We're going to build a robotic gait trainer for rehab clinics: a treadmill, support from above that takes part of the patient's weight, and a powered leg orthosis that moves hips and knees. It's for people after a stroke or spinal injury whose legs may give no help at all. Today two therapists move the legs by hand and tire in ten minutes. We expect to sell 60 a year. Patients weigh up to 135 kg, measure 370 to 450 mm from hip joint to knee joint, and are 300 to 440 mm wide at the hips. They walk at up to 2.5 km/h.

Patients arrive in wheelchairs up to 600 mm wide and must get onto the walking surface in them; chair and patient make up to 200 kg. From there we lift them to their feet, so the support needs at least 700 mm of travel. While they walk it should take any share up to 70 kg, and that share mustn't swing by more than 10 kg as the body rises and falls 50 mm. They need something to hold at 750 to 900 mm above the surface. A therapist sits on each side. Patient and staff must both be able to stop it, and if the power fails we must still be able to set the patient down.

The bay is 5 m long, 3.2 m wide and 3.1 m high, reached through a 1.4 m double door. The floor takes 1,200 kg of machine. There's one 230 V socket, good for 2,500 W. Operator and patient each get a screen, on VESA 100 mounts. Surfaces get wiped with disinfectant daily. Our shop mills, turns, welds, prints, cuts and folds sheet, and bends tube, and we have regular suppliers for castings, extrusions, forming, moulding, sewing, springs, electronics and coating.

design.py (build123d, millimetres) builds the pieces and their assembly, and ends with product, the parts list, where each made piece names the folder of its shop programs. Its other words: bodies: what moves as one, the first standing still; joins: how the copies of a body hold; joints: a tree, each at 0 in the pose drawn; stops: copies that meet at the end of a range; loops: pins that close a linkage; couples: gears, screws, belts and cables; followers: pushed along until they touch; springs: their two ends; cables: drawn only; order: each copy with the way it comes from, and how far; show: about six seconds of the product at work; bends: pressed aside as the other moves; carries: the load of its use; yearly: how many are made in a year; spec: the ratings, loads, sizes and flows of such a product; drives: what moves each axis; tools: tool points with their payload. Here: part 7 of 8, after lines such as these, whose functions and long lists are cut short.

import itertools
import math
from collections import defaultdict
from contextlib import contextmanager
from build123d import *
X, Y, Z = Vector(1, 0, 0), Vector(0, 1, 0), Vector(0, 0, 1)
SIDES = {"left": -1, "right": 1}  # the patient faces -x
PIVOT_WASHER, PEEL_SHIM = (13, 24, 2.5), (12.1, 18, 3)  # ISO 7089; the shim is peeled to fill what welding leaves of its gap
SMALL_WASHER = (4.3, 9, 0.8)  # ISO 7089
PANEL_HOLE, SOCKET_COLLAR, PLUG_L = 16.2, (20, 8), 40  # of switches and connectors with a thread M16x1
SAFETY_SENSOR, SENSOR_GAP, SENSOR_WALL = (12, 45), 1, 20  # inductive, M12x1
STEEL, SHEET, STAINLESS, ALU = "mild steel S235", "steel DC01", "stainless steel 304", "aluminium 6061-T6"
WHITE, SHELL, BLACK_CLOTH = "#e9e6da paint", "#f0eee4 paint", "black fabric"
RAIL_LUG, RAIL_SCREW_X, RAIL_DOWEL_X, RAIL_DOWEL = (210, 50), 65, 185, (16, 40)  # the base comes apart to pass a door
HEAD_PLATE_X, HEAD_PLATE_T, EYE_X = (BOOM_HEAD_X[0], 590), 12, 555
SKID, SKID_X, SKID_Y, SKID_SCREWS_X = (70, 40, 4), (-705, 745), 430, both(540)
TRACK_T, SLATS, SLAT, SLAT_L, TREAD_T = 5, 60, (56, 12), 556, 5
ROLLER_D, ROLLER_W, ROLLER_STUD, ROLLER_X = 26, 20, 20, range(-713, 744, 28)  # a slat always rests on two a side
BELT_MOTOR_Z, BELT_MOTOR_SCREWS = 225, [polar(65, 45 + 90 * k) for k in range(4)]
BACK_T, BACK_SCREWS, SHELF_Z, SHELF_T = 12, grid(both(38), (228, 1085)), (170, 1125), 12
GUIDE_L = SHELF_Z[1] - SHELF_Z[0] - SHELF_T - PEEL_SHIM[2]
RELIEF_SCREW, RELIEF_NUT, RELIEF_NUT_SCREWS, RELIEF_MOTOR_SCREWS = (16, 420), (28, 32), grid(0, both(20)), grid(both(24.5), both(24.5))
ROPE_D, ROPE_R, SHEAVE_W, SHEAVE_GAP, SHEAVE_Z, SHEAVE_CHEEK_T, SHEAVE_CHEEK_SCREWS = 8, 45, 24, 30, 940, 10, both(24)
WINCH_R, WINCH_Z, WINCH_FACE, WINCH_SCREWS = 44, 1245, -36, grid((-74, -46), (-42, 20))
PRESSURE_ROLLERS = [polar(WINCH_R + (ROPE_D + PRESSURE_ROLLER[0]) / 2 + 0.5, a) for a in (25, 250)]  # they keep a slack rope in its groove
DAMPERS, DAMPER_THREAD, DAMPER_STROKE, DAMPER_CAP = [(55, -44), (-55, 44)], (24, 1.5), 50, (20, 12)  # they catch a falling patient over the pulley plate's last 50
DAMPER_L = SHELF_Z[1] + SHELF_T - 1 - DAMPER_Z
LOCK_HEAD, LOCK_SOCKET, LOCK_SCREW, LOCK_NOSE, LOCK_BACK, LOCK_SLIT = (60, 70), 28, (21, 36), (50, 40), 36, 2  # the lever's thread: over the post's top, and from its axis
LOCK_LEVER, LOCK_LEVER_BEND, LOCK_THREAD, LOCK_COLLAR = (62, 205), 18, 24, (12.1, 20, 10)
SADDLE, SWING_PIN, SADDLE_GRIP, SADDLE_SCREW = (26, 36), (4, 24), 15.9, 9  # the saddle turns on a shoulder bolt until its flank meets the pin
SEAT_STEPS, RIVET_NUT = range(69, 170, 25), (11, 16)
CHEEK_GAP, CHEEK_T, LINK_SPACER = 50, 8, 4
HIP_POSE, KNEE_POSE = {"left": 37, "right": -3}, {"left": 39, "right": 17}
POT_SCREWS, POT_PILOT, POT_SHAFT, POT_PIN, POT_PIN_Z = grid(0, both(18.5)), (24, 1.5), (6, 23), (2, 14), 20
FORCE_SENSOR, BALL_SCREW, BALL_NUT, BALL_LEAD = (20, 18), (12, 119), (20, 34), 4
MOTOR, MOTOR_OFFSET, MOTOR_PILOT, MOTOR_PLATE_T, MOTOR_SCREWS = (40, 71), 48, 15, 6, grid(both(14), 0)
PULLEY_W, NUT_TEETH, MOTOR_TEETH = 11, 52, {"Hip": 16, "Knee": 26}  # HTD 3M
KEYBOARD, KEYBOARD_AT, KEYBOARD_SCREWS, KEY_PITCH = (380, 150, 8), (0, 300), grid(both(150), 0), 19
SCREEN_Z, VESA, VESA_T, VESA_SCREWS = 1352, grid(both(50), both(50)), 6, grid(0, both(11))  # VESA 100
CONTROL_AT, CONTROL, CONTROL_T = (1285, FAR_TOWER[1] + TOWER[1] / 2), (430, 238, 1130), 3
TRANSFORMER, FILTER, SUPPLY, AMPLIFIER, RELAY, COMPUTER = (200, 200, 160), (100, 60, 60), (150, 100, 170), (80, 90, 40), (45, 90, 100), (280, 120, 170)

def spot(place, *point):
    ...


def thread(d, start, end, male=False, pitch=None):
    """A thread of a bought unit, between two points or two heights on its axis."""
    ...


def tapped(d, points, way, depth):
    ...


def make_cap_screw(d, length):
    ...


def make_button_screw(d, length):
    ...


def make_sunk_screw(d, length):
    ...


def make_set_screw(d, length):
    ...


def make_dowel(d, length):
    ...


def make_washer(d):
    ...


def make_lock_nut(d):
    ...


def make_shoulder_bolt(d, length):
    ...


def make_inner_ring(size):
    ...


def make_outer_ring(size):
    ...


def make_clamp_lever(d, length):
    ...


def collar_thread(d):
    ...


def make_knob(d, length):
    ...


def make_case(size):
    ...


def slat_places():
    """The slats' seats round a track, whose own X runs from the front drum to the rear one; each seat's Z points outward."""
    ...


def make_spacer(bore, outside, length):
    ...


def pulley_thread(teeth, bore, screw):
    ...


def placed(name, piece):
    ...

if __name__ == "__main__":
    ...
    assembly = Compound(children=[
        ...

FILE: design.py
        *placed("Host computer", make_case(COMPUTER)),  # Host computer
        *placed("Bearing 6205 inner ring", make_inner_ring("6205")),  # Bearing 6205 inner ring
        *placed("Bearing 6205 outer ring", make_outer_ring("6205")),  # Bearing 6205 outer ring
        *placed("Bearing 6201 inner ring", make_inner_ring("6201")),  # Bearing 6201 inner ring
        *placed("Bearing 6201 outer ring", make_outer_ring("6201")),  # Bearing 6201 outer ring
        *placed("Bearing NA4902 inner ring", make_inner_ring("NA4902")),  # Bearing NA4902 inner ring
        *placed("Bearing NA4902 outer ring", make_outer_ring("NA4902")),  # Bearing NA4902 outer ring
        *placed("Bearing 7905 inner ring", make_inner_ring("7905")),  # Bearing 7905 inner ring
        *placed("Bearing 7905 outer ring", make_outer_ring("7905")),  # Bearing 7905 outer ring
        *placed("Button screw M3x8", make_button_screw(3, 8)),  # Button screw M3x8
        *placed("Button screw M4x8", make_button_screw(4, 8)),  # Button screw M4x8
        *placed("Button screw M4x12", make_button_screw(4, 12)),  # Button screw M4x12
        *placed("Button screw M5x10", make_button_screw(5, 10)),  # Button screw M5x10
        *placed("Button screw M6x12", make_button_screw(6, 12)),  # Button screw M6x12
        *placed("Button screw M6x20", make_button_screw(6, 20)),  # Button screw M6x20
        *placed("Button screw M6x30", make_button_screw(6, 30)),  # Button screw M6x30
        *placed("Button screw M8x12", make_button_screw(8, 12)),  # Button screw M8x12
        *placed("Button screw M8x20", make_button_screw(8, 20)),  # Button screw M8x20
        *placed("Cap screw M4x10", make_cap_screw(4, 10)),  # Cap screw M4x10
        *placed("Cap screw M4x16", make_cap_screw(4, 16)),  # Cap screw M4x16
        *placed("Cap screw M5x12", make_cap_screw(5, 12)),  # Cap screw M5x12
        *placed("Cap screw M5x20", make_cap_screw(5, 20)),  # Cap screw M5x20
        *placed("Cap screw M5x30", make_cap_screw(5, 30)),  # Cap screw M5x30
        *placed("Cap screw M6x16", make_cap_screw(6, 16)),  # Cap screw M6x16
        *placed("Cap screw M6x20", make_cap_screw(6, 20)),  # Cap screw M6x20
        *placed("Cap screw M6x30", make_cap_screw(6, 30)),  # Cap screw M6x30
        *placed("Cap screw M6x40", make_cap_screw(6, 40)),  # Cap screw M6x40
        *placed("Cap screw M6x80", make_cap_screw(6, 80)),  # Cap screw M6x80
        *placed("Cap screw M8x20", make_cap_screw(8, 20)),  # Cap screw M8x20
        *placed("Cap screw M8x25", make_cap_screw(8, 25)),  # Cap screw M8x25
        *placed("Cap screw M8x35", make_cap_screw(8, 35)),  # Cap screw M8x35
        *placed("Cap screw M8x55", make_cap_screw(8, 55)),  # Cap screw M8x55
        *placed("Cap screw M10x30", make_cap_screw(10, 30)),  # Cap screw M10x30
        *placed("Cap screw M10x40", make_cap_screw(10, 40)),  # Cap screw M10x40
        *placed("Cap screw M10x60", make_cap_screw(10, 60)),  # Cap screw M10x60
        *placed("Clamp lever M6x25", make_clamp_lever(6, 25)),  # Clamp lever M6x25
        *placed("Clamp lever M8x20", make_clamp_lever(8, 20)),  # Clamp lever M8x20
        *placed("Dowel 2x14", make_dowel(*POT_PIN)),  # Dowel 2x14
        *placed("Dowel 4x24", make_dowel(*SWING_PIN)),  # Dowel 4x24
        *placed("Dowel 6x20", make_dowel(6, 20)),  # Dowel 6x20
        *placed("Dowel 6x60", make_dowel(6, 60)),  # Dowel 6x60
        *placed("Dowel 8x45", make_dowel(8, 45)),  # Dowel 8x45
        *placed("Dowel 10x40", make_dowel(10, 40)),  # Dowel 10x40
        *placed("Dowel 10x65", make_dowel(10, 65)),  # Dowel 10x65
        *placed("Dowel 12x70", make_dowel(12, 70)),  # Dowel 12x70
        *placed("Dowel 16x40", make_dowel(*RAIL_DOWEL)),  # Dowel 16x40
        *placed("Dowel 16x80", make_dowel(16, 80)),  # Dowel 16x80
        *placed("Knob M6x20", make_knob(6, 20)),  # Knob M6x20
        *placed("Knob M6x30", make_knob(6, 30)),  # Knob M6x30
        *placed("Knob M6x40", make_knob(6, 40)),  # Knob M6x40
        *placed("Knob M8x6", make_knob(8, 6)),  # Knob M8x6
        *placed("Knob M8x16", make_knob(8, 16)),  # Knob M8x16
        *placed("Knob M8x25", make_knob(8, 25)),  # Knob M8x25
        *placed("Lock nut M5", make_lock_nut(5)),  # Lock nut M5
        *placed("Lock nut M6", make_lock_nut(6)),  # Lock nut M6
        *placed("Lock nut M8", make_lock_nut(8)),  # Lock nut M8
        *placed("Lock nut M10", make_lock_nut(10)),  # Lock nut M10
        *placed("Set screw M3x3", make_set_screw(3, 3)),  # Set screw M3x3
        *placed("Set screw M5x10", make_set_screw(5, 10)),  # Set screw M5x10
        *placed("Set screw M6x6", make_set_screw(6, 6)),  # Set screw M6x6
        *placed("Set screw M8x10", make_set_screw(8, 10)),  # Set screw M8x10
        *placed("Set screw M8x25", make_set_screw(8, 25)),  # Set screw M8x25
        *placed("Set screw M8x50", make_set_screw(8, 50)),  # Set screw M8x50
        *placed("Shoulder bolt 8x20", make_shoulder_bolt(8, 20)),  # Shoulder bolt 8x20
        *placed("Shoulder bolt 8x25", make_shoulder_bolt(8, 25)),  # Shoulder bolt 8x25
        *placed("Shoulder bolt 10x16", make_shoulder_bolt(10, 16)),  # Shoulder bolt 10x16
        *placed("Shoulder bolt 10x60", make_shoulder_bolt(10, 60)),  # Shoulder bolt 10x60
        *placed("Shoulder bolt 10x90", make_shoulder_bolt(10, 90)),  # Shoulder bolt 10x90
        *placed("Shoulder bolt 12x40", make_shoulder_bolt(12, 40)),  # Shoulder bolt 12x40
        *placed("Shoulder bolt 12x70", make_shoulder_bolt(12, 70)),  # Shoulder bolt 12x70
        *placed("Shoulder bolt 12x100", make_shoulder_bolt(12, 100)),  # Shoulder bolt 12x100
        *placed("Sunk screw M3x8", make_sunk_screw(3, 8)),  # Sunk screw M3x8
        *placed("Sunk screw M6x20", make_sunk_screw(6, 20)),  # Sunk screw M6x20
        *placed("Sunk screw M8x25", make_sunk_screw(8, 25)),  # Sunk screw M8x25
        *placed("Sunk screw M10x30", make_sunk_screw(10, 30)),  # Sunk screw M10x30
        *placed("Sunk screw M12x40", make_sunk_screw(12, 40)),  # Sunk screw M12x40
        *placed("Sunk screw M12x100", make_sunk_screw(12, 100)),  # Sunk screw M12x100
        *placed("Washer M4", make_spacer(*SMALL_WASHER)),  # Washer M4
        *placed("Washer M5", make_washer(5)),  # Washer M5
        *placed("Washer M12", make_spacer(*PIVOT_WASHER)),  # Washer M12
    ])

GAIT = [(37, 39), (28, 5), (14, 14), (-3, 17), (-12, 42), (12, 64)]


def gait(k):
    move = {"belt": 100 * k, "lift": (0, -1.5, -1)[k % 3], "unloading": (0, 8, 5)[k % 3], "winch": (0, 20, 14)[k % 3]}
    for side, phase in zip(SIDES, (k, k + len(GAIT) // 2)):
        hip_angle, knee_angle = GAIT[phase % len(GAIT)]
        move |= {f"{side} hip": hip_angle - HIP_POSE[side], f"{side} knee": knee_angle - KNEE_POSE[side]}
    return {"move": move, "seconds": 0.4, "steady": True}


product = {
    "name": "Treadmill gait trainer with powered leg orthosis",
    "yearly": 60,
    "pieces": {
        "Insert M3x6": {"bought": "INSERT M3x6", "material": "brass C360"},
        "Insert M6x10": {"bought": "INSERT M6x10", "material": "brass C360"},
        "Stop collar 20": {"bought": "slit clamping collar 20 x 42 x 15", "finish": "blackened steel", "material": STEEL, "grams": 110, "threads": collar_thread(20)},
        "Stop collar 25": {"bought": "slit clamping collar 25 x 45 x 12", "finish": "aluminium", "material": ALU, "grams": 32, "threads": collar_thread(25)},
        "Magnet": {"bought": "MAGNET 15x3", "material": "neodymium magnet"},
        "Panel socket": {"bought": "circular hybrid connector for 24 V 20 A, 40 A peak, and signals: panel socket M16x1 and screw-locking cable plug", "finish": "steel", "material": "brass C360", "grams": 18, "threads": [thread(16, 0, -8, True, 1), thread(14, 0, SOCKET_COLLAR[1], False, 1)]},
        "Cable plug": {"bought": "circular hybrid connector for 24 V 20 A, 40 A peak, and signals: panel socket M16x1 and screw-locking cable plug", "finish": "steel", "material": "brass C360", "grams": 38, "threads": [thread(14, 0, SOCKET_COLLAR[1], True, 1)]},
        "Hole plug": {"bought": "snap-in blanking plug for a 16 mm hole", "finish": "black plastic", "material": "LDPE", "grams": 1},
        "Cover hole plug": {"bought": "snap-in blanking plug for a 16 mm hole in 2 mm sheet", "finish": "black plastic", "material": "LDPE", "grams": 1},
        "Pole hole plug": {"bought": "snap-in blanking plug for a 52 mm hole", "finish": "black plastic", "material": "LDPE", "grams": 9},
        "Base rail": {"folder": "base_rail", "material": STEEL, "finish": WHITE},
        "Rail lug": {"folder": "rail_lug", "material": STEEL, "finish": WHITE},
        "Front bar": {"folder": "front_bar", "material": STEEL, "finish": WHITE},
        "Floor plate": {"folder": "floor_plate", "material": STEEL, "finish": WHITE},
        "Near tower": {"folder": "near_tower", "material": STEEL, "finish": WHITE},
        "Far tower": {"folder": "far_tower", "material": STEEL, "finish": WHITE},
        "Tower cap": {"folder": "tower_cap", "material": STEEL, "finish": WHITE},
        "Column flange": {"folder": "column_flange", "material": STEEL, "finish": WHITE},
        "Near boom tube": {"folder": "near_boom_tube", "material": STEEL, "finish": WHITE},
        "Far boom tube": {"folder": "far_boom_tube", "material": STEEL, "finish": WHITE},
        "Head plate": {"folder": "head_plate", "material": STEEL, "finish": WHITE},
        "Rescue eye": {"bought": "swivel lifting eye M12, 500 kg", "finish": "blackened steel", "material": STEEL, "grams": 165, "threads": [thread(12, 0, -HEAD_PLATE_T, True)]},
        "Console socket": {"folder": "console_socket", "material": STEEL, "finish": WHITE},
        "Beam cover": {"folder": "beam_cover", "material": SHEET, "finish": WHITE},
        "Beam end": {"folder": "beam_end", "material": SHEET, "finish": WHITE},
        "Chassis plate": {"folder": "chassis_plate", "material": STEEL, "finish": "#30302e paint"},
        "Cross member": {"folder": "cross_member", "material": STEEL, "finish": "#30302e paint"},
        "Ledge": {"folder": "ledge", "material": STEEL, "finish": WHITE},
        "Drive guard": {"folder": "drive_guard", "material": SHEET, "finish": "#30302e paint"},
        "Guard end": {"folder": "guard_end", "material": SHEET, "finish": "#30302e paint"},
        "Chassis leg": {"folder": "chassis_leg", "material": STEEL, "finish": WHITE},
        "Skid": {"folder": "skid", "material": STEEL, "finish": WHITE},
        "Rivet nut": {"bought": "knurled blind rivet nut M8 with flush head", "finish": "zinc steel", "material": STEEL, "grams": 5, "threads": [thread(8, -SKID[2], -RIVET_NUT[1])]},
        "Toe guard": {"folder": "toe_guard", "material": SHEET, "finish": WHITE},
        "Drum wheel": {"folder": "drum_wheel", "material": ALU, "finish": "aluminium"},
        "Key 8x7x18": {"bought": "parallel key DIN 6885 A 8x7x18", "finish": "steel", "material": "steel C45", "grams": 7},
        "Front drum shaft": {"folder": "front_drum_shaft", "material": "steel C45", "finish": "blackened steel"},
        "Rear drum shaft": {"folder": "rear_drum_shaft", "material": "steel C45", "finish": "blackened steel"},
        "Drum bearing housing": {"folder": "drum_bearing_housing", "material": ALU, "finish": "aluminium"},
        "Take-up housing": {"folder": "take_up_housing", "material": ALU, "finish": "aluminium"},
        "Jack block": {"folder": "jack_block", "material": STEEL, "finish": "#30302e paint"},
        "Wheel spacer": {"folder": "wheel_spacer", "material": "free-cutting steel 11SMnPb30", "finish": "blackened steel"},
        "Pulley spacer": {"folder": "pulley_spacer", "material": "free-cutting steel 11SMnPb30", "finish": "blackened steel"},
        "Shaft disc": {"folder": "shaft_disc", "material": "free-cutting steel 11SMnPb30", "finish": "blackened steel"},
        "Heavy washer": {"bought": "washer DIN 7349 for M8", "finish": "zinc steel", "material": STEEL, "grams": 9},
        "Drum pulley": {"folder": "drum_pulley", "material": ALU, "finish": "aluminium"},
        "Flywheel": {"folder": "flywheel", "material": STEEL, "finish": "blackened steel"},
        "Belt motor": {"bought": "brushless gear motor 230 V 220 W, 5:1, 7 Nm rated and 16 Nm peak at its output, wound for no more than 1500 rpm at full voltage, with encoder and 2.5 Nm power-off brake", "finish": "black paint", "material": STEEL, "grams": 6000, "threads": tapped(8, BELT_MOTOR_SCREWS, -Z, 16)},
        "Belt motor rotor": {"bought": "brushless gear motor 230 V 220 W, 5:1, 7 Nm rated and 16 Nm peak at its output, wound for no more than 1500 rpm at full voltage, with encoder and 2.5 Nm power-off brake", "finish": "steel", "material": STEEL, "grams": 400},
        "Drive belt": {"bought": "ribbed belt 8 PJ 787", "finish": "black rubber", "material": "rubber", "grams": 60},
        "Toothed track": {"bought": "open toothed belt 50 T20 3600 with a finger joint that is pinned shut on the machine, the teeth ground off one half, with 60 threaded inserts M4", "finish": "black rubber", "material": "TPU", "grams": 700, "threads": [thread(4, spot(p), spot(p, 0, 0, -TRACK_T)) for p in slat_places()]},
        "Track pin": {"bought": "knurled joint pin 2 x 50 for toothed belts", "finish": "stainless steel", "material": STAINLESS, "grams": 1.2},
        "Slat": {"folder": "slat", "material": "aluminium 6063-T6", "finish": "#262626 paint"},
        "Tread": {"folder": "tread", "material": "rubber NR", "finish": "#2c2b29 rubber"},
        "Track roller": {"bought": "ball-bearing track roller 26 x 20 on a stud M10", "finish": "steel", "material": STEEL, "grams": 95, "threads": [thread(10, 0, -ROLLER_STUD, True)]},
        "Guide roller": {"bought": "flanged ball-bearing track roller 26 x 20 on a stud M10", "finish": "steel", "material": STEEL, "grams": 110, "threads": [thread(10, 0, -ROLLER_STUD, True)]},
        "Belt controller": {"bought": "servo drive 230 V 400 W with serial port, safe torque off and its own 24 V for the motor's brake", "finish": "grey paint", "material": ALU, "grams": 1800},
        "Left footboard": {"folder": "left_footboard", "material": SHEET, "finish": WHITE},
        "Right footboard": {"folder": "right_footboard", "material": SHEET, "finish": WHITE},
        "Side panel": {"folder": "side_panel", "material": "ABS", "finish": "#e9e6da plastic"},
        "Panel skirt": {"folder": "panel_skirt", "material": "ABS", "finish": "#e9e6da plastic"},
        "Panel block": {"folder": "panel_block", "material": "ABS", "finish": "white plastic"},
        "Unloader back": {"folder": "unloader_back", "material": STEEL, "finish": "zinc steel"},
        "Lower shelf": {"folder": "lower_shelf", "material": STEEL, "finish": "zinc steel"},
        "Upper shelf": {"folder": "upper_shelf", "material": STEEL, "finish": "zinc steel"},
        "Guide rod": {"bought": "hardened and ground shaft 20 h6, both ends tapped M8", "finish": "steel", "material": "hardened shaft steel", "grams": 2300, "threads": [thread(8, 0, 20), thread(8, GUIDE_L, GUIDE_L - 20)]},
        "Guide bush": {"folder": "guide_bush", "material": "phosphor bronze", "finish": "bronze"},
        "Spring plate": {"folder": "spring_plate", "material": ALU, "finish": "aluminium"},
        "Pulley plate": {"folder": "pulley_plate", "material": ALU, "finish": "aluminium"},
        "Sheave cheek": {"folder": "sheave_cheek", "material": ALU, "finish": "aluminium"},
        "Sheave": {"folder": "sheave", "material": "acetal (POM)", "finish": "black plastic"},
        "Unloader terminals": {"bought": "sensor hub 24 V with strain gauge amplifier, 5 V output and keyed plugs", "finish": "grey plastic", "material": "PA6-GF30 V0", "grams": 110},
        "Console terminals": {"bought": "terminal box 230 V 6 A, 24 V and signals, with keyed plugs", "finish": "grey plastic", "material": "PA6-GF30 V0", "grams": 110},
        "Sheave sleeve": {"folder": "sheave_sleeve", "material": "stainless steel 303", "finish": "stainless steel"},
        "Sheave spacer": {"folder": "sheave_spacer", "material": "stainless steel 303", "finish": "stainless steel"},
        "Peel shim": {"bought": "laminated peel shim ring 12 x 18, peeled from 4 to fit", "finish": "stainless steel", "material": STAINLESS, "grams": 3},
        "Load pin": {"bought": "strain gauge load pin 12 mm, 10 kN, 5 V", "finish": "stainless steel", "material": STAINLESS, "grams": 70, "threads": [thread(10, -SHEAVE_GAP - 2 * SHEAVE_CHEEK_T, -SHEAVE_GAP - 2 * SHEAVE_CHEEK_T - 15, True)]},
        "Main spring": {"folder": "main_spring", "material": "spring steel", "finish": "blackened steel"},
        "Spring eye": {"bought": "eye bolt DIN 580 M8", "finish": "zinc steel", "material": STEEL, "grams": 60, "threads": [thread(8, 0, -13, True)]},
        "Relief motor": {"bought": "ball screw servo actuator 24 V 400 W, 1.3 Nm, screw 16x5, with brake and encoder", "finish": "black paint", "material": STEEL, "grams": 1700, "threads": tapped(5, RELIEF_MOTOR_SCREWS, -Z, 12)},
        "Relief screw": {"bought": "ball screw servo actuator 24 V 400 W, 1.3 Nm, screw 16x5, with brake and encoder", "finish": "steel", "material": "hardened shaft steel", "grams": 800},
        "Relief nut": {"bought": "ball screw servo actuator 24 V 400 W, 1.3 Nm, screw 16x5, with brake and encoder", "finish": "steel", "material": "bearing steel 100Cr6", "grams": 220},
        "Winch motor": {"bought": "brushless hypoid gear motor 24 V 400 W, 200:1, 100 Nm rated and 200 Nm peak at its output, with power-off brake, hand release, centrifugal lowering brake and travel switches", "finish": "grey paint", "material": STEEL, "grams": 6200, "threads": tapped(8, [(x, y, SHELF_Z[1] + SHELF_T - WINCH_Z) for x, y, _ in WINCH_SCREWS], Z, 18) + tapped(8, [(WINCH_FACE, *c) for c in PRESSURE_ROLLERS], -X, 16)},
        "Winch shaft": {"bought": "brushless hypoid gear motor 24 V 400 W, 200:1, 100 Nm rated and 200 Nm peak at its output, with power-off brake, hand release, centrifugal lowering brake and travel switches", "finish": "steel", "material": "steel C45", "grams": 520},
        "Winch drum": {"folder": "winch_drum", "material": ALU, "finish": "aluminium"},
        "Rope stop": {"bought": "stop sleeve 14 x 20, potted on the end of the 8 mm rope, 10 kN", "finish": "stainless steel", "material": STAINLESS, "grams": 16},
        "Pressure roller": {"folder": "pressure_roller", "material": "acetal (POM)", "finish": "black plastic"},
        "Damper": {"bought": "self-compensating hydraulic shock absorber M24x1.5 with return spring, 50 mm stroke, 200 J", "finish": "blackened steel", "material": STEEL, "grams": 360, "threads": [thread(DAMPER_THREAD[0], DAMPER_CAP[1] + DAMPER_STROKE, DAMPER_L, True, DAMPER_THREAD[1])]},
        "Damper rod": {"bought": "self-compensating hydraulic shock absorber M24x1.5 with return spring, 50 mm stroke, 200 J", "finish": "steel", "material": "hardened shaft steel", "grams": 55},
        "Damper nut": {"bought": "thin nut M24x1.5", "finish": "blackened steel", "material": STEEL, "grams": 20, "threads": [thread(DAMPER_THREAD[0], 0, 8, False, DAMPER_THREAD[1])]},
        "Position flag": {"folder": "position_flag", "material": SHEET, "finish": "red paint"},
        "Relief flag": {"folder": "relief_flag", "material": SHEET, "finish": "red paint"},
        "Gauge rod": {"folder": "gauge_rod", "material": "stainless steel 303", "finish": "stainless steel"},
        "Gauge bridge": {"folder": "gauge_bridge", "material": ALU, "finish": "aluminium"},
        "Position gauge": {"bought": "linear potentiometer 225 mm, 10 kOhm, 5 V", "finish": "stainless steel", "material": ALU, "grams": 260, "threads": [thread(12, 0, -10, True)]},
        "Gauge push rod": {"bought": "linear potentiometer 225 mm, 10 kOhm, 5 V", "finish": "stainless steel", "material": STAINLESS, "grams": 180, "threads": [thread(6, 0, 22, True)]},
        "Cabinet wrap": {"folder": "cabinet_wrap", "material": SHEET, "finish": WHITE},
        "Cabinet back": {"folder": "cabinet_back", "material": SHEET, "finish": WHITE},
        "Cabinet frame": {"folder": "cabinet_frame", "material": SHEET, "finish": WHITE},
        "Cabinet front": {"folder": "cabinet_front", "material": SHEET, "finish": WHITE},
        "Front bracket": {"folder": "front_bracket", "material": STEEL, "finish": WHITE},
        "Foot cover": {"folder": "foot_cover", "material": "ABS", "finish": "#e9e6da plastic"},
        "Brake release": {"bought": "pull knob M16x1 with Bowden cable", "finish": "black plastic", "material": STEEL, "grams": 120, "threads": [thread(16, 0, -28, True, 1)]},
        "Lowering button": {"bought": "panel push button M16x1, 24 V 1 A", "finish": "black plastic", "material": "PC", "grams": 12, "threads": [thread(16, 0, -12, True, 1)]},
        "Panel nut": {"bought": "panel nut M16x1", "finish": "steel", "material": "brass C360", "grams": 5, "threads": [thread(16, 0, 4, False, 1)]},
        "Relief display": {"bought": "snap-in LED panel meter 48 x 24, 24 V 1 W", "finish": "black plastic", "material": "PC", "grams": 30},
        "Winch remote": {"bought": "hand control with two keys, 24 V", "finish": "black plastic", "material": "ABS", "grams": 160},
        "Belt remote": {"bought": "hand control with five keys, 24 V", "finish": "white plastic", "material": "ABS", "grams": 280},
        "Block lug": {"folder": "block_lug", "material": STEEL, "finish": WHITE},
        "Block spine": {"folder": "block_spine", "material": "stainless steel 303", "finish": "stainless steel"},
        "Block shield": {"folder": "block_shield", "material": STAINLESS, "finish": "stainless steel"},
        "Head cheek": {"folder": "head_cheek", "material": STEEL, "finish": "#55554f paint"},
        "Rope keeper": {"folder": "rope_keeper", "material": STEEL, "finish": "#55554f paint"},
        "Trip lever": {"folder": "trip_lever", "material": STEEL, "finish": "blackened steel"},
        "Buffer ring": {"bought": "rubber buffer ring 14 x 26 x 6, 60 Shore A", "finish": "black rubber", "material": "rubber", "grams": 3},
        "Safety sensor": {"bought": "inductive safety sensor M12x1, 24 V 20 mA, flush, 2 mm range, two outputs", "finish": "stainless steel", "material": STAINLESS, "grams": 30, "threads": [thread(SAFETY_SENSOR[0], 0, SAFETY_SENSOR[1], True, 1)]},
        "Sensor nut": {"bought": "thin nut M12x1", "finish": "steel", "material": "brass C360", "grams": 4, "threads": [thread(SAFETY_SENSOR[0], 0, 4, False, 1)]},
        "Spreader": {"folder": "spreader", "material": STEEL, "finish": "#1c1c1c paint"},
        "Spreader sleeve": {"folder": "spreader_sleeve", "material": STEEL, "finish": "blackened steel"},
        "Spreader plug": {"bought": "ribbed insert for square tube 50 x 50, black", "finish": "black plastic", "material": "LDPE", "grams": 14},
        "Eye bolt": {"bought": "long-shank eye bolt M8x62, grade 8", "finish": "blackened steel", "material": "alloy steel 42CrMo4", "grams": 55, "threads": [thread(8, -30, -62, True)]},
        "Hanger strap": {"folder": "hanger_strap", "material": "fabric", "finish": BLACK_CLOTH},
        "Cross strap": {"folder": "cross_strap", "material": "fabric", "finish": BLACK_CLOTH},
        "Carabiner": {"bought": "screw-gate carabiner 6 x 90, 12 kN", "finish": "stainless steel", "material": STAINLESS, "grams": 48},
        "Riser strap": {"folder": "riser_strap", "material": "fabric", "finish": BLACK_CLOTH},
        "Strap adjuster": {"bought": "steel three-bar slide for 25 mm webbing", "finish": "stainless steel", "material": STAINLESS, "grams": 16},
        "Harness vest": {"folder": "harness_vest", "material": "fabric", "finish": BLACK_CLOTH},
        "Buckle strap": {"folder": "buckle_strap", "material": "fabric", "finish": BLACK_CLOTH},
        "Buckle": {"bought": "side-release buckle for 38 mm webbing", "finish": "black plastic", "material": "acetal (POM)", "grams": 22},
        "Leg strap": {"folder": "leg_strap", "material": "fabric", "finish": BLACK_CLOTH},
        "Buckle tab": {"folder": "buckle_tab", "material": "fabric", "finish": BLACK_CLOTH},
        "Leg buckle": {"bought": "quick-release safety buckle with length adjuster for 38 mm webbing, 9 kN", "finish": "aluminium", "material": "aluminium 7075-T6", "grams": 45},
        "Groin pad": {"folder": "groin_pad", "material": "foam", "finish": "#e4e0d4 rubber"},
        "Post flange": {"folder": "post_flange", "material": STEEL, "finish": WHITE},
        "Post tube": {"folder": "post_tube", "material": STEEL, "finish": WHITE},
        "Lock head": {"folder": "lock_head", "material": ALU, "finish": WHITE, "threads": tapped(12, [(*LOCK_SCREW, -LOCK_SLIT / 2)], -Z, (LOCK_NOSE[1] - LOCK_SLIT) / 2)},
        "Lock lever": {"folder": "lock_lever", "material": STEEL, "finish": WHITE, "threads": [thread(12, *((x - LOCK_NOSE[1] / 2, 0, 0) for x in (0, LOCK_THREAD)), True)]},
        "Lock collar": {"folder": "lock_collar", "material": STEEL, "finish": WHITE},
        "Inner post": {"folder": "inner_post", "material": STAINLESS, "finish": "stainless steel"},
        "Post guide": {"folder": "post_guide", "material": "acetal (POM)", "finish": "white plastic"},
        "Rail arm": {"folder": "rail_arm", "material": STAINLESS, "finish": "stainless steel"},
        "Rail saddle": {"folder": "rail_saddle", "material": STEEL, "finish": WHITE},
        "Handrail": {"folder": "handrail", "material": STEEL, "finish": WHITE},
        "Rail plug": {"bought": "ribbed insert for round tube 40", "finish": "light grey plastic", "material": "LDPE", "grams": 8},
        "Stop base": {"bought": "emergency stop palm button 90 mm, two NC contacts 24 V 3 A, with rail clip", "finish": "black plastic", "material": "PA6-GF30", "grams": 130},
        "Stop housing": {"bought": "emergency stop palm button 90 mm, two NC contacts 24 V 3 A, with rail clip", "finish": "#e8b800 plastic", "material": "PC", "grams": 110},
        "Stop mushroom": {"bought": "emergency stop palm button 90 mm, two NC contacts 24 V 3 A, with rail clip", "finish": "#c0281e plastic", "material": "PC", "grams": 50},
        "Seat foot": {"folder": "seat_foot", "material": STEEL, "finish": "#b9b6ac paint"},
        "Seat post": {"folder": "seat_post", "material": STEEL, "finish": "#b9b6ac paint"},
        "Seat stem": {"folder": "seat_stem", "material": ALU, "finish": "aluminium"},
        "Seat board": {"folder": "seat_board", "material": ALU, "finish": "black paint"},
        "Seat cushion": {"folder": "seat_cushion", "material": "foam", "finish": "#1c1c1c rubber"},
        "Light barrier": {"bought": "through-beam light barrier 24 V 30 mA", "finish": "black plastic", "material": "ABS", "grams": 30},
        "Ramp deck": {"folder": "ramp_deck", "material": "aluminium 5052-H32", "finish": WHITE},
        "Ramp mat": {"bought": "studded rubber flooring 4 mm, cut from the roll", "finish": "#38342f rubber", "material": "rubber", "grams": 6300},
        "Edge bar": {"folder": "edge_bar", "material": ALU, "finish": "#30302e paint"},
        "Edge rail": {"bought": "aluminium C-rail 15 x 9 for rubber profiles, 808 long, drilled", "finish": "black paint", "material": "aluminium 6063-T6", "grams": 110},
        "Safety edge": {"bought": "pressure-sensitive safety edge 15 x 25 with clip foot to ISO 13856-2, 808 long, two NC circuits 24 V", "finish": "black rubber", "material": "rubber", "grams": 210},
        "Ramp side": {"folder": "ramp_side", "material": "aluminium 5052-H32", "finish": WHITE},
        "Ramp lug": {"folder": "ramp_lug", "material": ALU, "finish": WHITE},
        "Ramp rib": {"folder": "ramp_rib", "material": ALU, "finish": WHITE},
        "Fixed hinge leaf": {"folder": "fixed_hinge_leaf", "material": STEEL, "finish": "blackened steel"},
        "Gate hinge leaf": {"folder": "gate_hinge_leaf", "material": STEEL, "finish": WHITE},
        "Hinge bush": {"folder": "hinge_bush", "material": "phosphor bronze", "finish": "bronze"},
        "Strut bush": {"folder": "strut_bush", "material": "phosphor bronze", "finish": "bronze"},
        "Gate post": {"folder": "gate_post", "material": STEEL, "finish": WHITE},
        "Latch post": {"folder": "latch_post", "material": STEEL, "finish": WHITE},
        "Post plug": {"bought": "ribbed insert for square tube 50 x 50", "finish": "#e9e6da plastic", "material": "LDPE", "grams": 14},
        "Hinge rail": {"folder": "hinge_rail", "material": STEEL, "finish": WHITE},
        "Latch rail": {"folder": "latch_rail", "material": STEEL, "finish": WHITE},
        "Gate cheek": {"folder": "gate_cheek", "material": STEEL, "finish": WHITE},
        "Latch keeper": {"folder": "latch_keeper", "material": ALU, "finish": "aluminium"},
        "Latch hook": {"folder": "latch_hook", "material": STAINLESS, "finish": "stainless steel"},
        "Latch spring": {"bought": "extension spring 1.2 x 10 x 65 with full loops, 0.6 N/mm, 4 N initial tension", "finish": "stainless steel", "material": "stainless spring steel 301", "grams": 11},
        "Upper link": {"folder": "upper_link", "material": ALU, "finish": WHITE},
        "Lower link": {"folder": "lower_link", "material": ALU, "finish": WHITE},
        "Lock body": {"bought": "index plunger M16 with a hardened 10 mm pin and rest position", "finish": "blackened steel", "material": STEEL, "grams": 55, "threads": [thread(16, 0, -16, True)]},
        "Lock pin": {"bought": "index plunger M16 with a hardened 10 mm pin and rest position", "finish": "black plastic", "material": "hardened shaft steel", "grams": 40},
        "Thrust washer": {"bought": "thrust washer 10 x 18 x 3", "finish": "black plastic", "material": "acetal (POM)"},
        "Link sleeve": {"folder": "link_sleeve", "material": "stainless steel 303", "finish": "stainless steel"},
        "Link spacer": {"folder": "link_spacer", "material": "stainless steel 303", "finish": "stainless steel"},
        "Handle": {"bought": "bridge handle 200 mm, polyamide", "finish": "black plastic", "material": "PA6-GF30", "grams": 110},
        "Strut clevis": {"folder": "strut_clevis", "material": ALU, "finish": "aluminium"},
        "Trunnion": {"folder": "trunnion", "material": ALU, "finish": "aluminium"},
        "Strut tube": {"folder": "strut_tube", "material": ALU, "finish": "black paint"},
        "Spring guide": {"folder": "spring_guide", "material": "acetal (POM)", "finish": "black plastic"},
        "Strut buffer": {"bought": "polyurethane bump stop 20 x 36 x 32, 90 Shore A, 8 kN", "finish": "black rubber", "material": "rubber", "grams": 26},
        "Strut spring": {"folder": "strut_spring", "material": "spring steel", "finish": "black paint"},
        "Strut rod": {"folder": "strut_rod", "material": "steel C45", "finish": "blackened steel"},
        "Strut cap": {"folder": "strut_cap", "material": ALU, "finish": "black paint"},
        "Strut retainer": {"bought": "large washer ISO 7093 for M8", "finish": "zinc steel", "material": STEEL, "grams": 6},
        "Holder plate": {"folder": "holder_plate", "material": ALU, "finish": WHITE},
        "Holder stay": {"folder": "holder_stay", "material": ALU, "finish": "aluminium"},
        "Pull lock": {"bought": "index plunger M12 with a 6 mm pin", "finish": "black plastic", "material": STEEL, "grams": 40, "threads": [thread(12, 0, -CHEEK_T + 1, True)]},
        "Clamp wheel": {"bought": "spoked handwheel 90 mm with a stud M8", "finish": "black plastic", "material": "PA6-GF30", "grams": 110, "threads": [thread(8, 0, -14, True)]},
        "Width wheel": {"bought": "spoked handwheel 90 mm, steel hub with bore 8, tapped M6", "finish": "black plastic", "material": "PA6-GF30", "grams": 90, "threads": tapped(6, [(4, 0, 5)], X, 8)},
        "Back piece": {"folder": "back_piece", "material": ALU, "finish": "aluminium"},
        "Cross bar": {"folder": "cross_bar", "material": "aluminium 7075-T6", "finish": "aluminium"},
        "Cross bush": {"folder": "cross_bush", "material": "phosphor bronze", "finish": "bronze"},
        "End plate": {"folder": "end_plate", "material": ALU, "finish": "aluminium"},
        "Width spindle": {"bought": "lead screw Tr12x3 with machined ends and bronze nut", "finish": "steel", "material": "steel C45", "grams": 230},
        "Width nut": {"bought": "lead screw Tr12x3 with machined ends and bronze nut", "finish": "bronze", "material": "phosphor bronze", "grams": 55},
        "Hip carriage": {"folder": "hip_carriage", "material": ALU, "finish": WHITE},
        "Parking strap": {"folder": "parking_strap", "material": "fabric", "finish": BLACK_CLOTH},
        "Pad post": {"folder": "pad_post", "material": ALU, "finish": "aluminium"},
        "Pad slider": {"folder": "pad_slider", "material": ALU, "finish": "aluminium"},
        "Pad bar": {"folder": "pad_bar", "material": ALU, "finish": "aluminium"},
        "Pad collar": {"folder": "pad_collar", "material": "stainless steel 303", "finish": "stainless steel"},
        "Pad bar plug": {"bought": "ribbed insert for round tube 22", "finish": "black plastic", "material": "LDPE", "grams": 2},
        "Pad rod": {"folder": "pad_rod", "material": "aluminium 7075-T6", "finish": "aluminium"},
        "Pad plate": {"folder": "pad_plate", "material": "ABS", "finish": "black plastic"},
        "Back pad": {"folder": "back_pad", "material": "foam", "finish": "#181818 rubber"},
        "Pelvic cushion": {"folder": "pelvic_cushion", "material": "foam", "finish": "#181818 rubber"},
        "Cushion plate": {"folder": "cushion_plate", "material": ALU, "finish": "black paint"},
        "Cushion block": {"folder": "cushion_block", "material": ALU, "finish": "black paint"},
        "Side pad": {"folder": "side_pad", "material": "foam", "finish": "#181818 rubber"},
        "Hip belt": {"folder": "hip_belt", "material": "fabric", "finish": BLACK_CLOTH},
        "Chest belt": {"folder": "chest_belt", "material": "fabric", "finish": BLACK_CLOTH},
        "Belt pivot": {"folder": "belt_pivot", "material": "stainless steel 303", "finish": "stainless steel"},
        "Belt tape": {"bought": "hook-and-loop tape 40 wide, 140 long", "finish": BLACK_CLOTH, "material": "fabric", "grams": 4},
        "Sensor box": {"folder": "sensor_box", "material": "PA12", "finish": "black plastic"},
        "Sensor box lid": {"folder": "sensor_box_lid", "material": "aluminium 5052-H32", "finish": "aluminium"},
        "Sensor board": {"folder": "sensor_board", "material": "FR4", "finish": "green plastic"},
        "Hip arm": {"folder": "hip_arm", "material": "aluminium 7075-T6", "finish": "aluminium"},
        "Joint cheek": {"folder": "joint_cheek", "material": "aluminium 7075-T6", "finish": "aluminium"},
        "Joint shaft": {"folder": "joint_shaft", "material": "stainless steel 303", "finish": "stainless steel"},
        "Joint spacer": {"folder": "joint_spacer", "material": "phosphor bronze", "finish": "bronze"},
        "Potentiometer": {"bought": "conductive plastic potentiometer 22 mm with pilot and slotted shaft, 5 kOhm, 5 V", "finish": "blue plastic", "material": ALU, "grams": 18},
        "Potentiometer shaft": {"bought": "conductive plastic potentiometer 22 mm with pilot and slotted shaft, 5 kOhm, 5 V", "finish": "steel", "material": STAINLESS, "grams": 5},
        "Thigh rail": {"folder": "thigh_rail", "material": "aluminium 7075-T6", "finish": "aluminium"},
        "Thigh": {"folder": "thigh", "material": "aluminium 7075-T6", "finish": "#dcdcd8 paint"},
        "Shank": {"folder": "shank", "material": "aluminium 7075-T6", "finish": "#dcdcd8 paint"},
        "Shank rail": {"folder": "shank_rail", "material": "aluminium 7075-T6", "finish": "aluminium"},
        "Thigh nut plate": {"folder": "thigh_nut_plate", "material": STAINLESS, "finish": "stainless steel"},
        "Shank nut plate": {"folder": "shank_nut_plate", "material": STAINLESS, "finish": "stainless steel"},
        "Thigh index sleeve": {"folder": "thigh_index_sleeve", "material": "stainless steel 303", "finish": "stainless steel"},
        "Shank index sleeve": {"folder": "shank_index_sleeve", "material": "stainless steel 303", "finish": "stainless steel"},
        "Guide cylinder": {"folder": "guide_cylinder", "material": "aluminium 7075-T6", "finish": "aluminium"},
        "Needle cup": {"bought": "needle bearing HK1210 with hardened inner ring IR 8x12x10.5", "finish": "steel", "material": "bearing steel 100Cr6", "grams": 5},
        "Needle inner ring": {"bought": "needle bearing HK1210 with hardened inner ring IR 8x12x10.5", "finish": "steel", "material": "bearing steel 100Cr6", "grams": 5},
        "Nut housing": {"folder": "nut_housing", "material": ALU, "finish": "aluminium"},
        "Nut sleeve": {"folder": "nut_sleeve", "material": "stainless steel 303", "finish": "stainless steel"},
        "Preload shim": {"bought": "shim ring for a 42 mm bearing, from a set of 0.3 to 0.7", "finish": "steel", "material": "spring steel", "grams": 1.3},
        "Ball nut": {"bought": "ball screw 12x4 with machined end and stop collar, and nut with wipers, spanner slots and nose thread M16x1", "finish": "steel", "material": "bearing steel 100Cr6", "grams": 55, "threads": [thread(16, 0, -10, True, 1)]},
        "Ball screw": {"bought": "ball screw 12x4 with machined end and stop collar, and nut with wipers, spanner slots and nose thread M16x1", "finish": "steel", "material": "hardened shaft steel", "grams": 105, "threads": [thread(8, 0, 9, True)]},
        "Stop buffer": {"bought": "rubber buffer ring 12 x 18 x 5, 90 Shore A", "finish": "black rubber", "material": "rubber", "grams": 1},

        "Force sensor": {"bought": "in-line strain gauge force sensor 10 kN, M8, 5 V", "finish": "stainless steel", "material": STAINLESS, "grams": 40, "threads": [thread(8, 0, 11), thread(8, FORCE_SENSOR[1], FORCE_SENSOR[1] + 11, True)]},
        "Rod eye": {"folder": "rod_eye", "material": "alloy steel 42CrMo4", "finish": "blackened steel"},
        "Motor plate": {"folder": "motor_plate", "material": ALU, "finish": "aluminium"},
        "Motor flange": {"folder": "motor_flange", "material": STAINLESS, "finish": "stainless steel"},
        "Joint motor": {"bought": "ironless brushed DC motor 40 mm, 24 V 150 W, 0.18 Nm, 6930 rpm, with encoder", "finish": "black paint", "material": STEEL, "grams": 480, "threads": tapped(3, MOTOR_SCREWS, -Z, 6)},
        "Joint motor rotor": {"bought": "ironless brushed DC motor 40 mm, 24 V 150 W, 0.18 Nm, 6930 rpm, with encoder", "finish": "steel", "material": STEEL, "grams": 20},
        "Nut pulley": {"bought": "timing pulley HTD 3M, 52 teeth, bore 25, tapped M5", "finish": "aluminium", "material": ALU, "grams": 38, "threads": pulley_thread(NUT_TEETH, 25, 5)},
        "Hip pulley": {"bought": "flanged timing pulley HTD 3M, 16 teeth, bore 6, tapped M3", "finish": "steel", "material": STEEL, "grams": 11, "threads": pulley_thread(MOTOR_TEETH["Hip"], 6, 3)},
        "Knee pulley": {"bought": "flanged timing pulley HTD 3M, 26 teeth, bore 6, tapped M3", "finish": "steel", "material": STEEL, "grams": 34, "threads": pulley_thread(MOTOR_TEETH["Knee"], 6, 3)},
        "Hip drive belt": {"bought": "timing belt HTD 204-3M-9", "finish": "black rubber", "material": "rubber", "grams": 5},
        "Knee drive belt": {"bought": "timing belt HTD 216-3M-9", "finish": "black rubber", "material": "rubber", "grams": 5},
        "Left outer hip cover": {"folder": "left_outer_hip_cover", "material": "PA12", "finish": SHELL},
        "Left inner hip cover": {"folder": "left_inner_hip_cover", "material": "PA12", "finish": SHELL},
        "Right outer hip cover": {"folder": "right_outer_hip_cover", "material": "PA12", "finish": SHELL},
        "Right inner hip cover": {"folder": "right_inner_hip_cover", "material": "PA12", "finish": SHELL},
        "Left outer knee cover": {"folder": "left_outer_knee_cover", "material": "PA12", "finish": SHELL},
        "Left inner knee cover": {"folder": "left_inner_knee_cover", "material": "PA12", "finish": SHELL},
        "Right outer knee cover": {"folder": "right_outer_knee_cover", "material": "PA12", "finish": SHELL},
        "Right inner knee cover": {"folder": "right_inner_knee_cover", "material": "PA12", "finish": SHELL},
        "Rod clamp": {"folder": "rod_clamp", "material": ALU, "finish": "aluminium"},
        "Lifter clamp": {"folder": "lifter_clamp", "material": ALU, "finish": "aluminium"},
        "Cuff rod": {"folder": "cuff_rod", "material": "alloy steel 42CrMo4", "finish": "chrome"},
        "Cuff rod plug": {"bought": "ribbed insert for round tube 16", "finish": "black plastic", "material": "LDPE", "grams": 1},
        "Lifter rod": {"folder": "lifter_rod", "material": "alloy steel 42CrMo4", "finish": "chrome"},
        "Lifter rod plug": {"bought": "ribbed insert for round tube 12", "finish": "black plastic", "material": "LDPE", "grams": 1},
        "Thigh cuff": {"folder": "thigh_cuff", "material": "PA12", "finish": "black plastic"},
        "Calf cuff": {"folder": "calf_cuff", "material": "PA12", "finish": "black plastic"},
        "Ankle cuff": {"folder": "ankle_cuff", "material": "PA12", "finish": "black plastic"},
        "Thigh strap": {"folder": "thigh_strap", "material": "fabric", "finish": BLACK_CLOTH},
        "Calf strap": {"folder": "calf_strap", "material": "fabric", "finish": BLACK_CLOTH},
        "Ankle strap": {"folder": "ankle_strap", "material": "fabric", "finish": BLACK_CLOTH},
        "Thigh tape": {"bought": "hook-and-loop tape 50 wide, 215 long", "finish": BLACK_CLOTH, "material": "fabric", "grams": 8},
        "Calf tape": {"bought": "hook-and-loop tape 50 wide, 165 long", "finish": BLACK_CLOTH, "material": "fabric", "grams": 6},
        "Ankle tape": {"bought": "hook-and-loop tape 50 wide, 135 long", "finish": BLACK_CLOTH, "material": "fabric", "grams": 5},
        "Shin pad": {"folder": "shin_pad", "material": "foam", "finish": "#34508c rubber"},
        "Lifter strap": {"folder": "lifter_strap", "material": "fabric", "finish": BLACK_CLOTH},
        "Lifter buckle": {"bought": "cam buckle with eye for 25 mm webbing", "finish": "black paint", "material": "zinc", "grams": 30},
        "Lifter spring": {"bought": "extension spring 1.5 x 14 x 94 with full loops, 0.5 N/mm", "finish": "stainless steel", "material": "stainless spring steel 301", "grams": 27},
        "Foot sling": {"folder": "foot_sling", "material": "fabric", "finish": BLACK_CLOTH},
        "Eyelet": {"bought": "eyelet DIN 7340 A 4x0.4x4", "finish": "brass", "material": "brass C360", "grams": 0.2},
        "Console pole": {"folder": "console_pole", "material": STEEL, "finish": WHITE},
        "Tray bracket": {"folder": "tray_bracket", "material": ALU, "finish": WHITE},
        "Screen bracket": {"folder": "screen_bracket", "material": ALU, "finish": WHITE},
        "Arm sleeve": {"folder": "arm_sleeve", "material": ALU, "finish": WHITE},
        "Pole cap": {"folder": "pole_cap", "material": ALU, "finish": WHITE},
        "Screen arm": {"folder": "screen_arm", "material": ALU, "finish": WHITE},
        "Screen forearm": {"folder": "screen_forearm", "material": ALU, "finish": WHITE},
        "Screen head": {"folder": "screen_head", "material": ALU, "finish": WHITE},
        "VESA plate": {"folder": "vesa_plate", "material": ALU, "finish": "black paint"},
        "Operator screen": {"bought": "17 inch touch monitor 230 V 30 W, VESA 100", "finish": "#c4c6c8 plastic", "material": "ABS", "grams": 2900, "threads": tapped(4, VESA, Z, 9)},
        "Patient screen": {"bought": "15 inch monitor 230 V 25 W, VESA 100", "finish": "#232124 plastic", "material": "ABS", "grams": 2000, "threads": tapped(4, VESA, Z, 9)},
        "Operator panel": {"bought": "17 inch touch monitor 230 V 30 W, VESA 100", "finish": "#8fa8e8 plastic", "material": "glass", "grams": 600},
        "Patient panel": {"bought": "15 inch monitor 230 V 25 W, VESA 100", "finish": "#8fa8e8 plastic", "material": "glass", "grams": 420},
        "Keyboard tray": {"folder": "keyboard_tray", "material": SHEET, "finish": WHITE},
        "Keyboard": {"bought": "sealed keyboard with trackball, USB 5 V", "finish": "#dcdad0 plastic", "material": "ABS", "grams": 700, "threads": tapped(4, KEYBOARD_SCREWS, Z, 7)},
        "Control cabinet": {"folder": "control_cabinet", "material": STEEL, "finish": WHITE},
        "Control door": {"folder": "control_door", "material": SHEET, "finish": WHITE},
        "Clinch stud": {"bought": "self-clinching flush stud M5x16", "finish": "zinc steel", "material": "steel C45", "grams": 2, "threads": [thread(5, CONTROL_T + 1, 16, True)]},
        "Clinch nut": {"bought": "self-clinching nut M5", "finish": "zinc steel", "material": "steel C45", "grams": 1, "threads": [thread(5, 0, -CONTROL_T - 3)]},
        "Grommet": {"bought": "rubber grommet for a 50 mm hole", "finish": "black rubber", "material": "rubber", "grams": 10},
        "Pole grommet": {"bought": "rubber grommet for a 20 mm hole", "finish": "black rubber", "material": "rubber", "grams": 3},
        "Mains inlet": {"bought": "locking appliance inlet 230 V 16 A with earth", "finish": "black plastic", "material": "PA6-GF30 V0", "grams": 40},
        "Mains switch": {"bought": "two-pole rotary main switch 230 V 16 A with central fixing M16x1", "finish": "black plastic", "material": "PA6-GF30 V0", "grams": 70, "threads": [thread(16, 0, -10, True, 1)]},
        "Mains breaker": {"bought": "push-to-reset panel circuit breaker 230 V 16 A, M16x1", "finish": "black plastic", "material": "PA6-GF30 V0", "grams": 25, "threads": [thread(16, 0, -12, True, 1)]},
        "Transformer": {"bought": "medical isolation transformer 230 V 2500 VA with thermal fuse", "finish": "grey paint", "material": STEEL, "grams": 23000},
        "Mains filter": {"bought": "medical mains filter 230 V 16 A", "finish": "steel", "material": STEEL, "grams": 600},
        "Power supply": {"bought": "power supply 230 V to 24 V 80 A, 160 A peak", "finish": "aluminium", "material": ALU, "grams": 3200},
        "Current controller": {"bought": "four-quadrant servo amplifier 24 V, 20 A, 50 A peak, with brake output and safe torque off", "finish": "blue paint", "material": ALU, "grams": 350},
        "Stop relay": {"bought": "configurable two-channel safety relay 24 V with instant and 0.5 s delayed outputs for two zones", "finish": "yellow plastic", "material": "PC", "grams": 300},
        "Contactor": {"bought": "contactor 80 A with 24 V coil", "finish": "grey plastic", "material": "PA6-GF30 V0", "grams": 600},
        "Belt contactor": {"bought": "two-pole contactor 230 V 16 A with 24 V coil and mirror contact", "finish": "grey plastic", "material": "PA6-GF30 V0", "grams": 400},
        "Fuse block": {"bought": "fuse block 32 V with a bolt-in main fuse 80 A, six blade fuses 25 A and one of 2 A", "finish": "black plastic", "material": "PA6-GF30 V0", "grams": 260},
        "Shunt regulator": {"bought": "shunt regulator with braking resistor, set to 27 V, 150 W, 1500 W peak", "finish": "aluminium", "material": ALU, "grams": 700},
        "Target computer": {"bought": "real-time industrial computer 230 V 80 W with analogue and digital ports", "finish": "black paint", "material": ALU, "grams": 4500},
        "Host computer": {"bought": "industrial computer 230 V 120 W", "finish": "black paint", "material": ALU, "grams": 4500},
        "Bearing 6205 inner ring": {"bought": "BEARING 6205"},
        "Bearing 6205 outer ring": {"bought": "BEARING 6205"},
        "Bearing 6201 inner ring": {"bought": "BEARING 6201"},
        "Bearing 6201 outer ring": {"bought": "BEARING 6201"},
        "Bearing NA4902 inner ring": {"bought": "sealed needle bearing NA4902.2RS 15 x 28 x 14, 11 kN static", "finish": "steel", "material": "bearing steel 100Cr6"},
        "Bearing NA4902 outer ring": {"bought": "sealed needle bearing NA4902.2RS 15 x 28 x 14, 11 kN static", "finish": "steel", "material": "bearing steel 100Cr6"},
        "Bearing 7905 inner ring": {"bought": "angular contact ball bearing 7905", "finish": "steel", "material": "bearing steel 100Cr6"},
        "Bearing 7905 outer ring": {"bought": "angular contact ball bearing 7905", "finish": "steel", "material": "bearing steel 100Cr6"},
        "Button screw M3x8": {"bought": "ISO7380 M3x8"},
        "Button screw M4x8": {"bought": "ISO7380 M4x8"},
        "Button screw M4x12": {"bought": "ISO7380 M4x12"},
        "Button screw M5x10": {"bought": "ISO7380 M5x10"},
        "Button screw M6x12": {"bought": "ISO7380 M6x12"},
        "Button screw M6x20": {"bought": "ISO7380 M6x20"},
        "Button screw M6x30": {"bought": "ISO7380 M6x30"},
        "Button screw M8x12": {"bought": "ISO7380 M8x12"},
        "Button screw M8x20": {"bought": "ISO7380 M8x20"},
        "Cap screw M4x10": {"bought": "ISO4762 M4x10"},
        "Cap screw M4x16": {"bought": "ISO4762 M4x16"},
        "Cap screw M5x12": {"bought": "ISO4762 M5x12"},
        "Cap screw M5x20": {"bought": "ISO4762 M5x20"},
        "Cap screw M5x30": {"bought": "ISO4762 M5x30"},
        "Cap screw M6x16": {"bought": "ISO4762 M6x16"},
        "Cap screw M6x20": {"bought": "ISO4762 M6x20"},
        "Cap screw M6x30": {"bought": "ISO4762 M6x30"},
        "Cap screw M6x40": {"bought": "ISO4762 M6x40"},
        "Cap screw M6x80": {"bought": "ISO4762 M6x80"},
        "Cap screw M8x20": {"bought": "ISO4762 M8x20"},
        "Cap screw M8x25": {"bought": "ISO4762 M8x25"},
        "Cap screw M8x35": {"bought": "ISO4762 M8x35"},
        "Cap screw M8x55": {"bought": "ISO4762 M8x55"},
        "Cap screw M10x30": {"bought": "ISO4762 M10x30"},
        "Cap screw M10x40": {"bought": "ISO4762 M10x40"},
        "Cap screw M10x60": {"bought": "ISO4762 M10x60"},
        "Clamp lever M6x25": {"bought": "adjustable clamp lever with screw M6x25", "finish": "black plastic", "material": STEEL, "grams": 27, "threads": [thread(6, 0, -25, True)]},
        "Clamp lever M8x20": {"bought": "adjustable clamp lever with screw M8x20", "finish": "black plastic", "material": STEEL, "grams": 44, "threads": [thread(8, 0, -20, True)]},
        "Dowel 2x14": {"bought": "ISO2338 2x14"},
        "Dowel 4x24": {"bought": "ISO2338 4x24"},
        "Dowel 6x20": {"bought": "ISO2338 6x20"},
        "Dowel 6x60": {"bought": "ISO2338 6x60"},
        "Dowel 8x45": {"bought": "ISO2338 8x45"},
        "Dowel 10x40": {"bought": "ISO2338 10x40"},
        "Dowel 10x65": {"bought": "ISO2338 10x65"},
        "Dowel 12x70": {"bought": "ISO2338 12x70"},
        "Dowel 16x40": {"bought": "ISO2338 16x40"},
        "Dowel 16x80": {"bought": "ISO2338 16x80"},
        "Knob M6x20": {"bought": "clamp knob with screw M6x20", "finish": "black plastic", "material": STEEL, "grams": 24, "threads": [thread(6, 0, -20, True)]},
        "Knob M6x30": {"bought": "clamp knob with screw M6x30", "finish": "black plastic", "material": STEEL, "grams": 24, "threads": [thread(6, 0, -30, True)]},
        "Knob M6x40": {"bought": "clamp knob with screw M6x40", "finish": "black plastic", "material": STEEL, "grams": 24, "threads": [thread(6, 0, -40, True)]},
        "Knob M8x6": {"bought": "clamp knob with screw M8x6", "finish": "black plastic", "material": STEEL, "grams": 42, "threads": [thread(8, 0, -6, True)]},
        "Knob M8x16": {"bought": "clamp knob with screw M8x16", "finish": "black plastic", "material": STEEL, "grams": 42, "threads": [thread(8, 0, -16, True)]},
        "Knob M8x25": {"bought": "clamp knob with screw M8x25", "finish": "black plastic", "material": STEEL, "grams": 42, "threads": [thread(8, 0, -25, True)]},
        "Lock nut M5": {"bought": "ISO7040 M5"},
        "Lock nut M6": {"bought": "ISO7040 M6"},
        "Lock nut M8": {"bought": "ISO7040 M8"},
        "Lock nut M10": {"bought": "ISO7040 M10"},
        "Set screw M3x3": {"bought": "ISO4026 M3x3"},
        "Set screw M5x10": {"bought": "ISO4026 M5x10"},
        "Set screw M6x6": {"bought": "ISO4026 M6x6"},
        "Set screw M8x10": {"bought": "ISO4026 M8x10"},
        "Set screw M8x25": {"bought": "ISO4026 M8x25"},
        "Set screw M8x50": {"bought": "ISO4026 M8x50"},
        "Shoulder bolt 8x20": {"bought": "shoulder screw to ISO 7379, 8 x 20", "finish": "steel", "material": "alloy steel 42CrMo4", "threads": [thread(6, -20, -31, True)]},
        "Shoulder bolt 8x25": {"bought": "shoulder screw to ISO 7379, 8 x 25", "finish": "steel", "material": "alloy steel 42CrMo4", "threads": [thread(6, -25, -36, True)]},

        "Shoulder bolt 10x16": {"bought": "shoulder screw to ISO 7379, 10 x 16", "finish": "steel", "material": "alloy steel 42CrMo4", "threads": [thread(8, -16, -29, True)]},
        "Shoulder bolt 10x60": {"bought": "shoulder screw to ISO 7379, 10 x 60", "finish": "steel", "material": "alloy steel 42CrMo4", "threads": [thread(8, -60, -73, True)]},
        "Shoulder bolt 10x90": {"bought": "shoulder screw to ISO 7379, 10 x 90", "finish": "steel", "material": "alloy steel 42CrMo4", "threads": [thread(8, -90, -103, True)]},
        "Shoulder bolt 12x40": {"bought": "shoulder screw to ISO 7379, 12 x 40", "finish": "steel", "material": "alloy steel 42CrMo4", "threads": [thread(10, -40, -55, True)]},
        "Shoulder bolt 12x70": {"bought": "shoulder screw to ISO 7379, 12 x 70", "finish": "steel", "material": "alloy steel 42CrMo4", "threads": [thread(10, -70, -85, True)]},
        "Shoulder bolt 12x100": {"bought": "shoulder screw to ISO 7379, 12 x 100", "finish": "steel", "material": "alloy steel 42CrMo4", "threads": [thread(10, -100, -115, True)]},
        "Sunk screw M3x8": {"bought": "ISO10642 M3x8"},
        "Sunk screw M6x20": {"bought": "ISO10642 M6x20"},
        "Sunk screw M8x25": {"bought": "ISO10642 M8x25"},
        "Sunk screw M10x30": {"bought": "ISO10642 M10x30"},
        "Sunk screw M12x40": {"bought": "ISO10642 M12x40"},
        "Sunk screw M12x100": {"bought": "ISO10642 M12x100"},
        "Washer M4": {"bought": "ISO7089 M4"},
        "Washer M5": {"bought": "ISO7089 M5"},
        "Washer M12": {"bought": "ISO7089 M12"},
    },
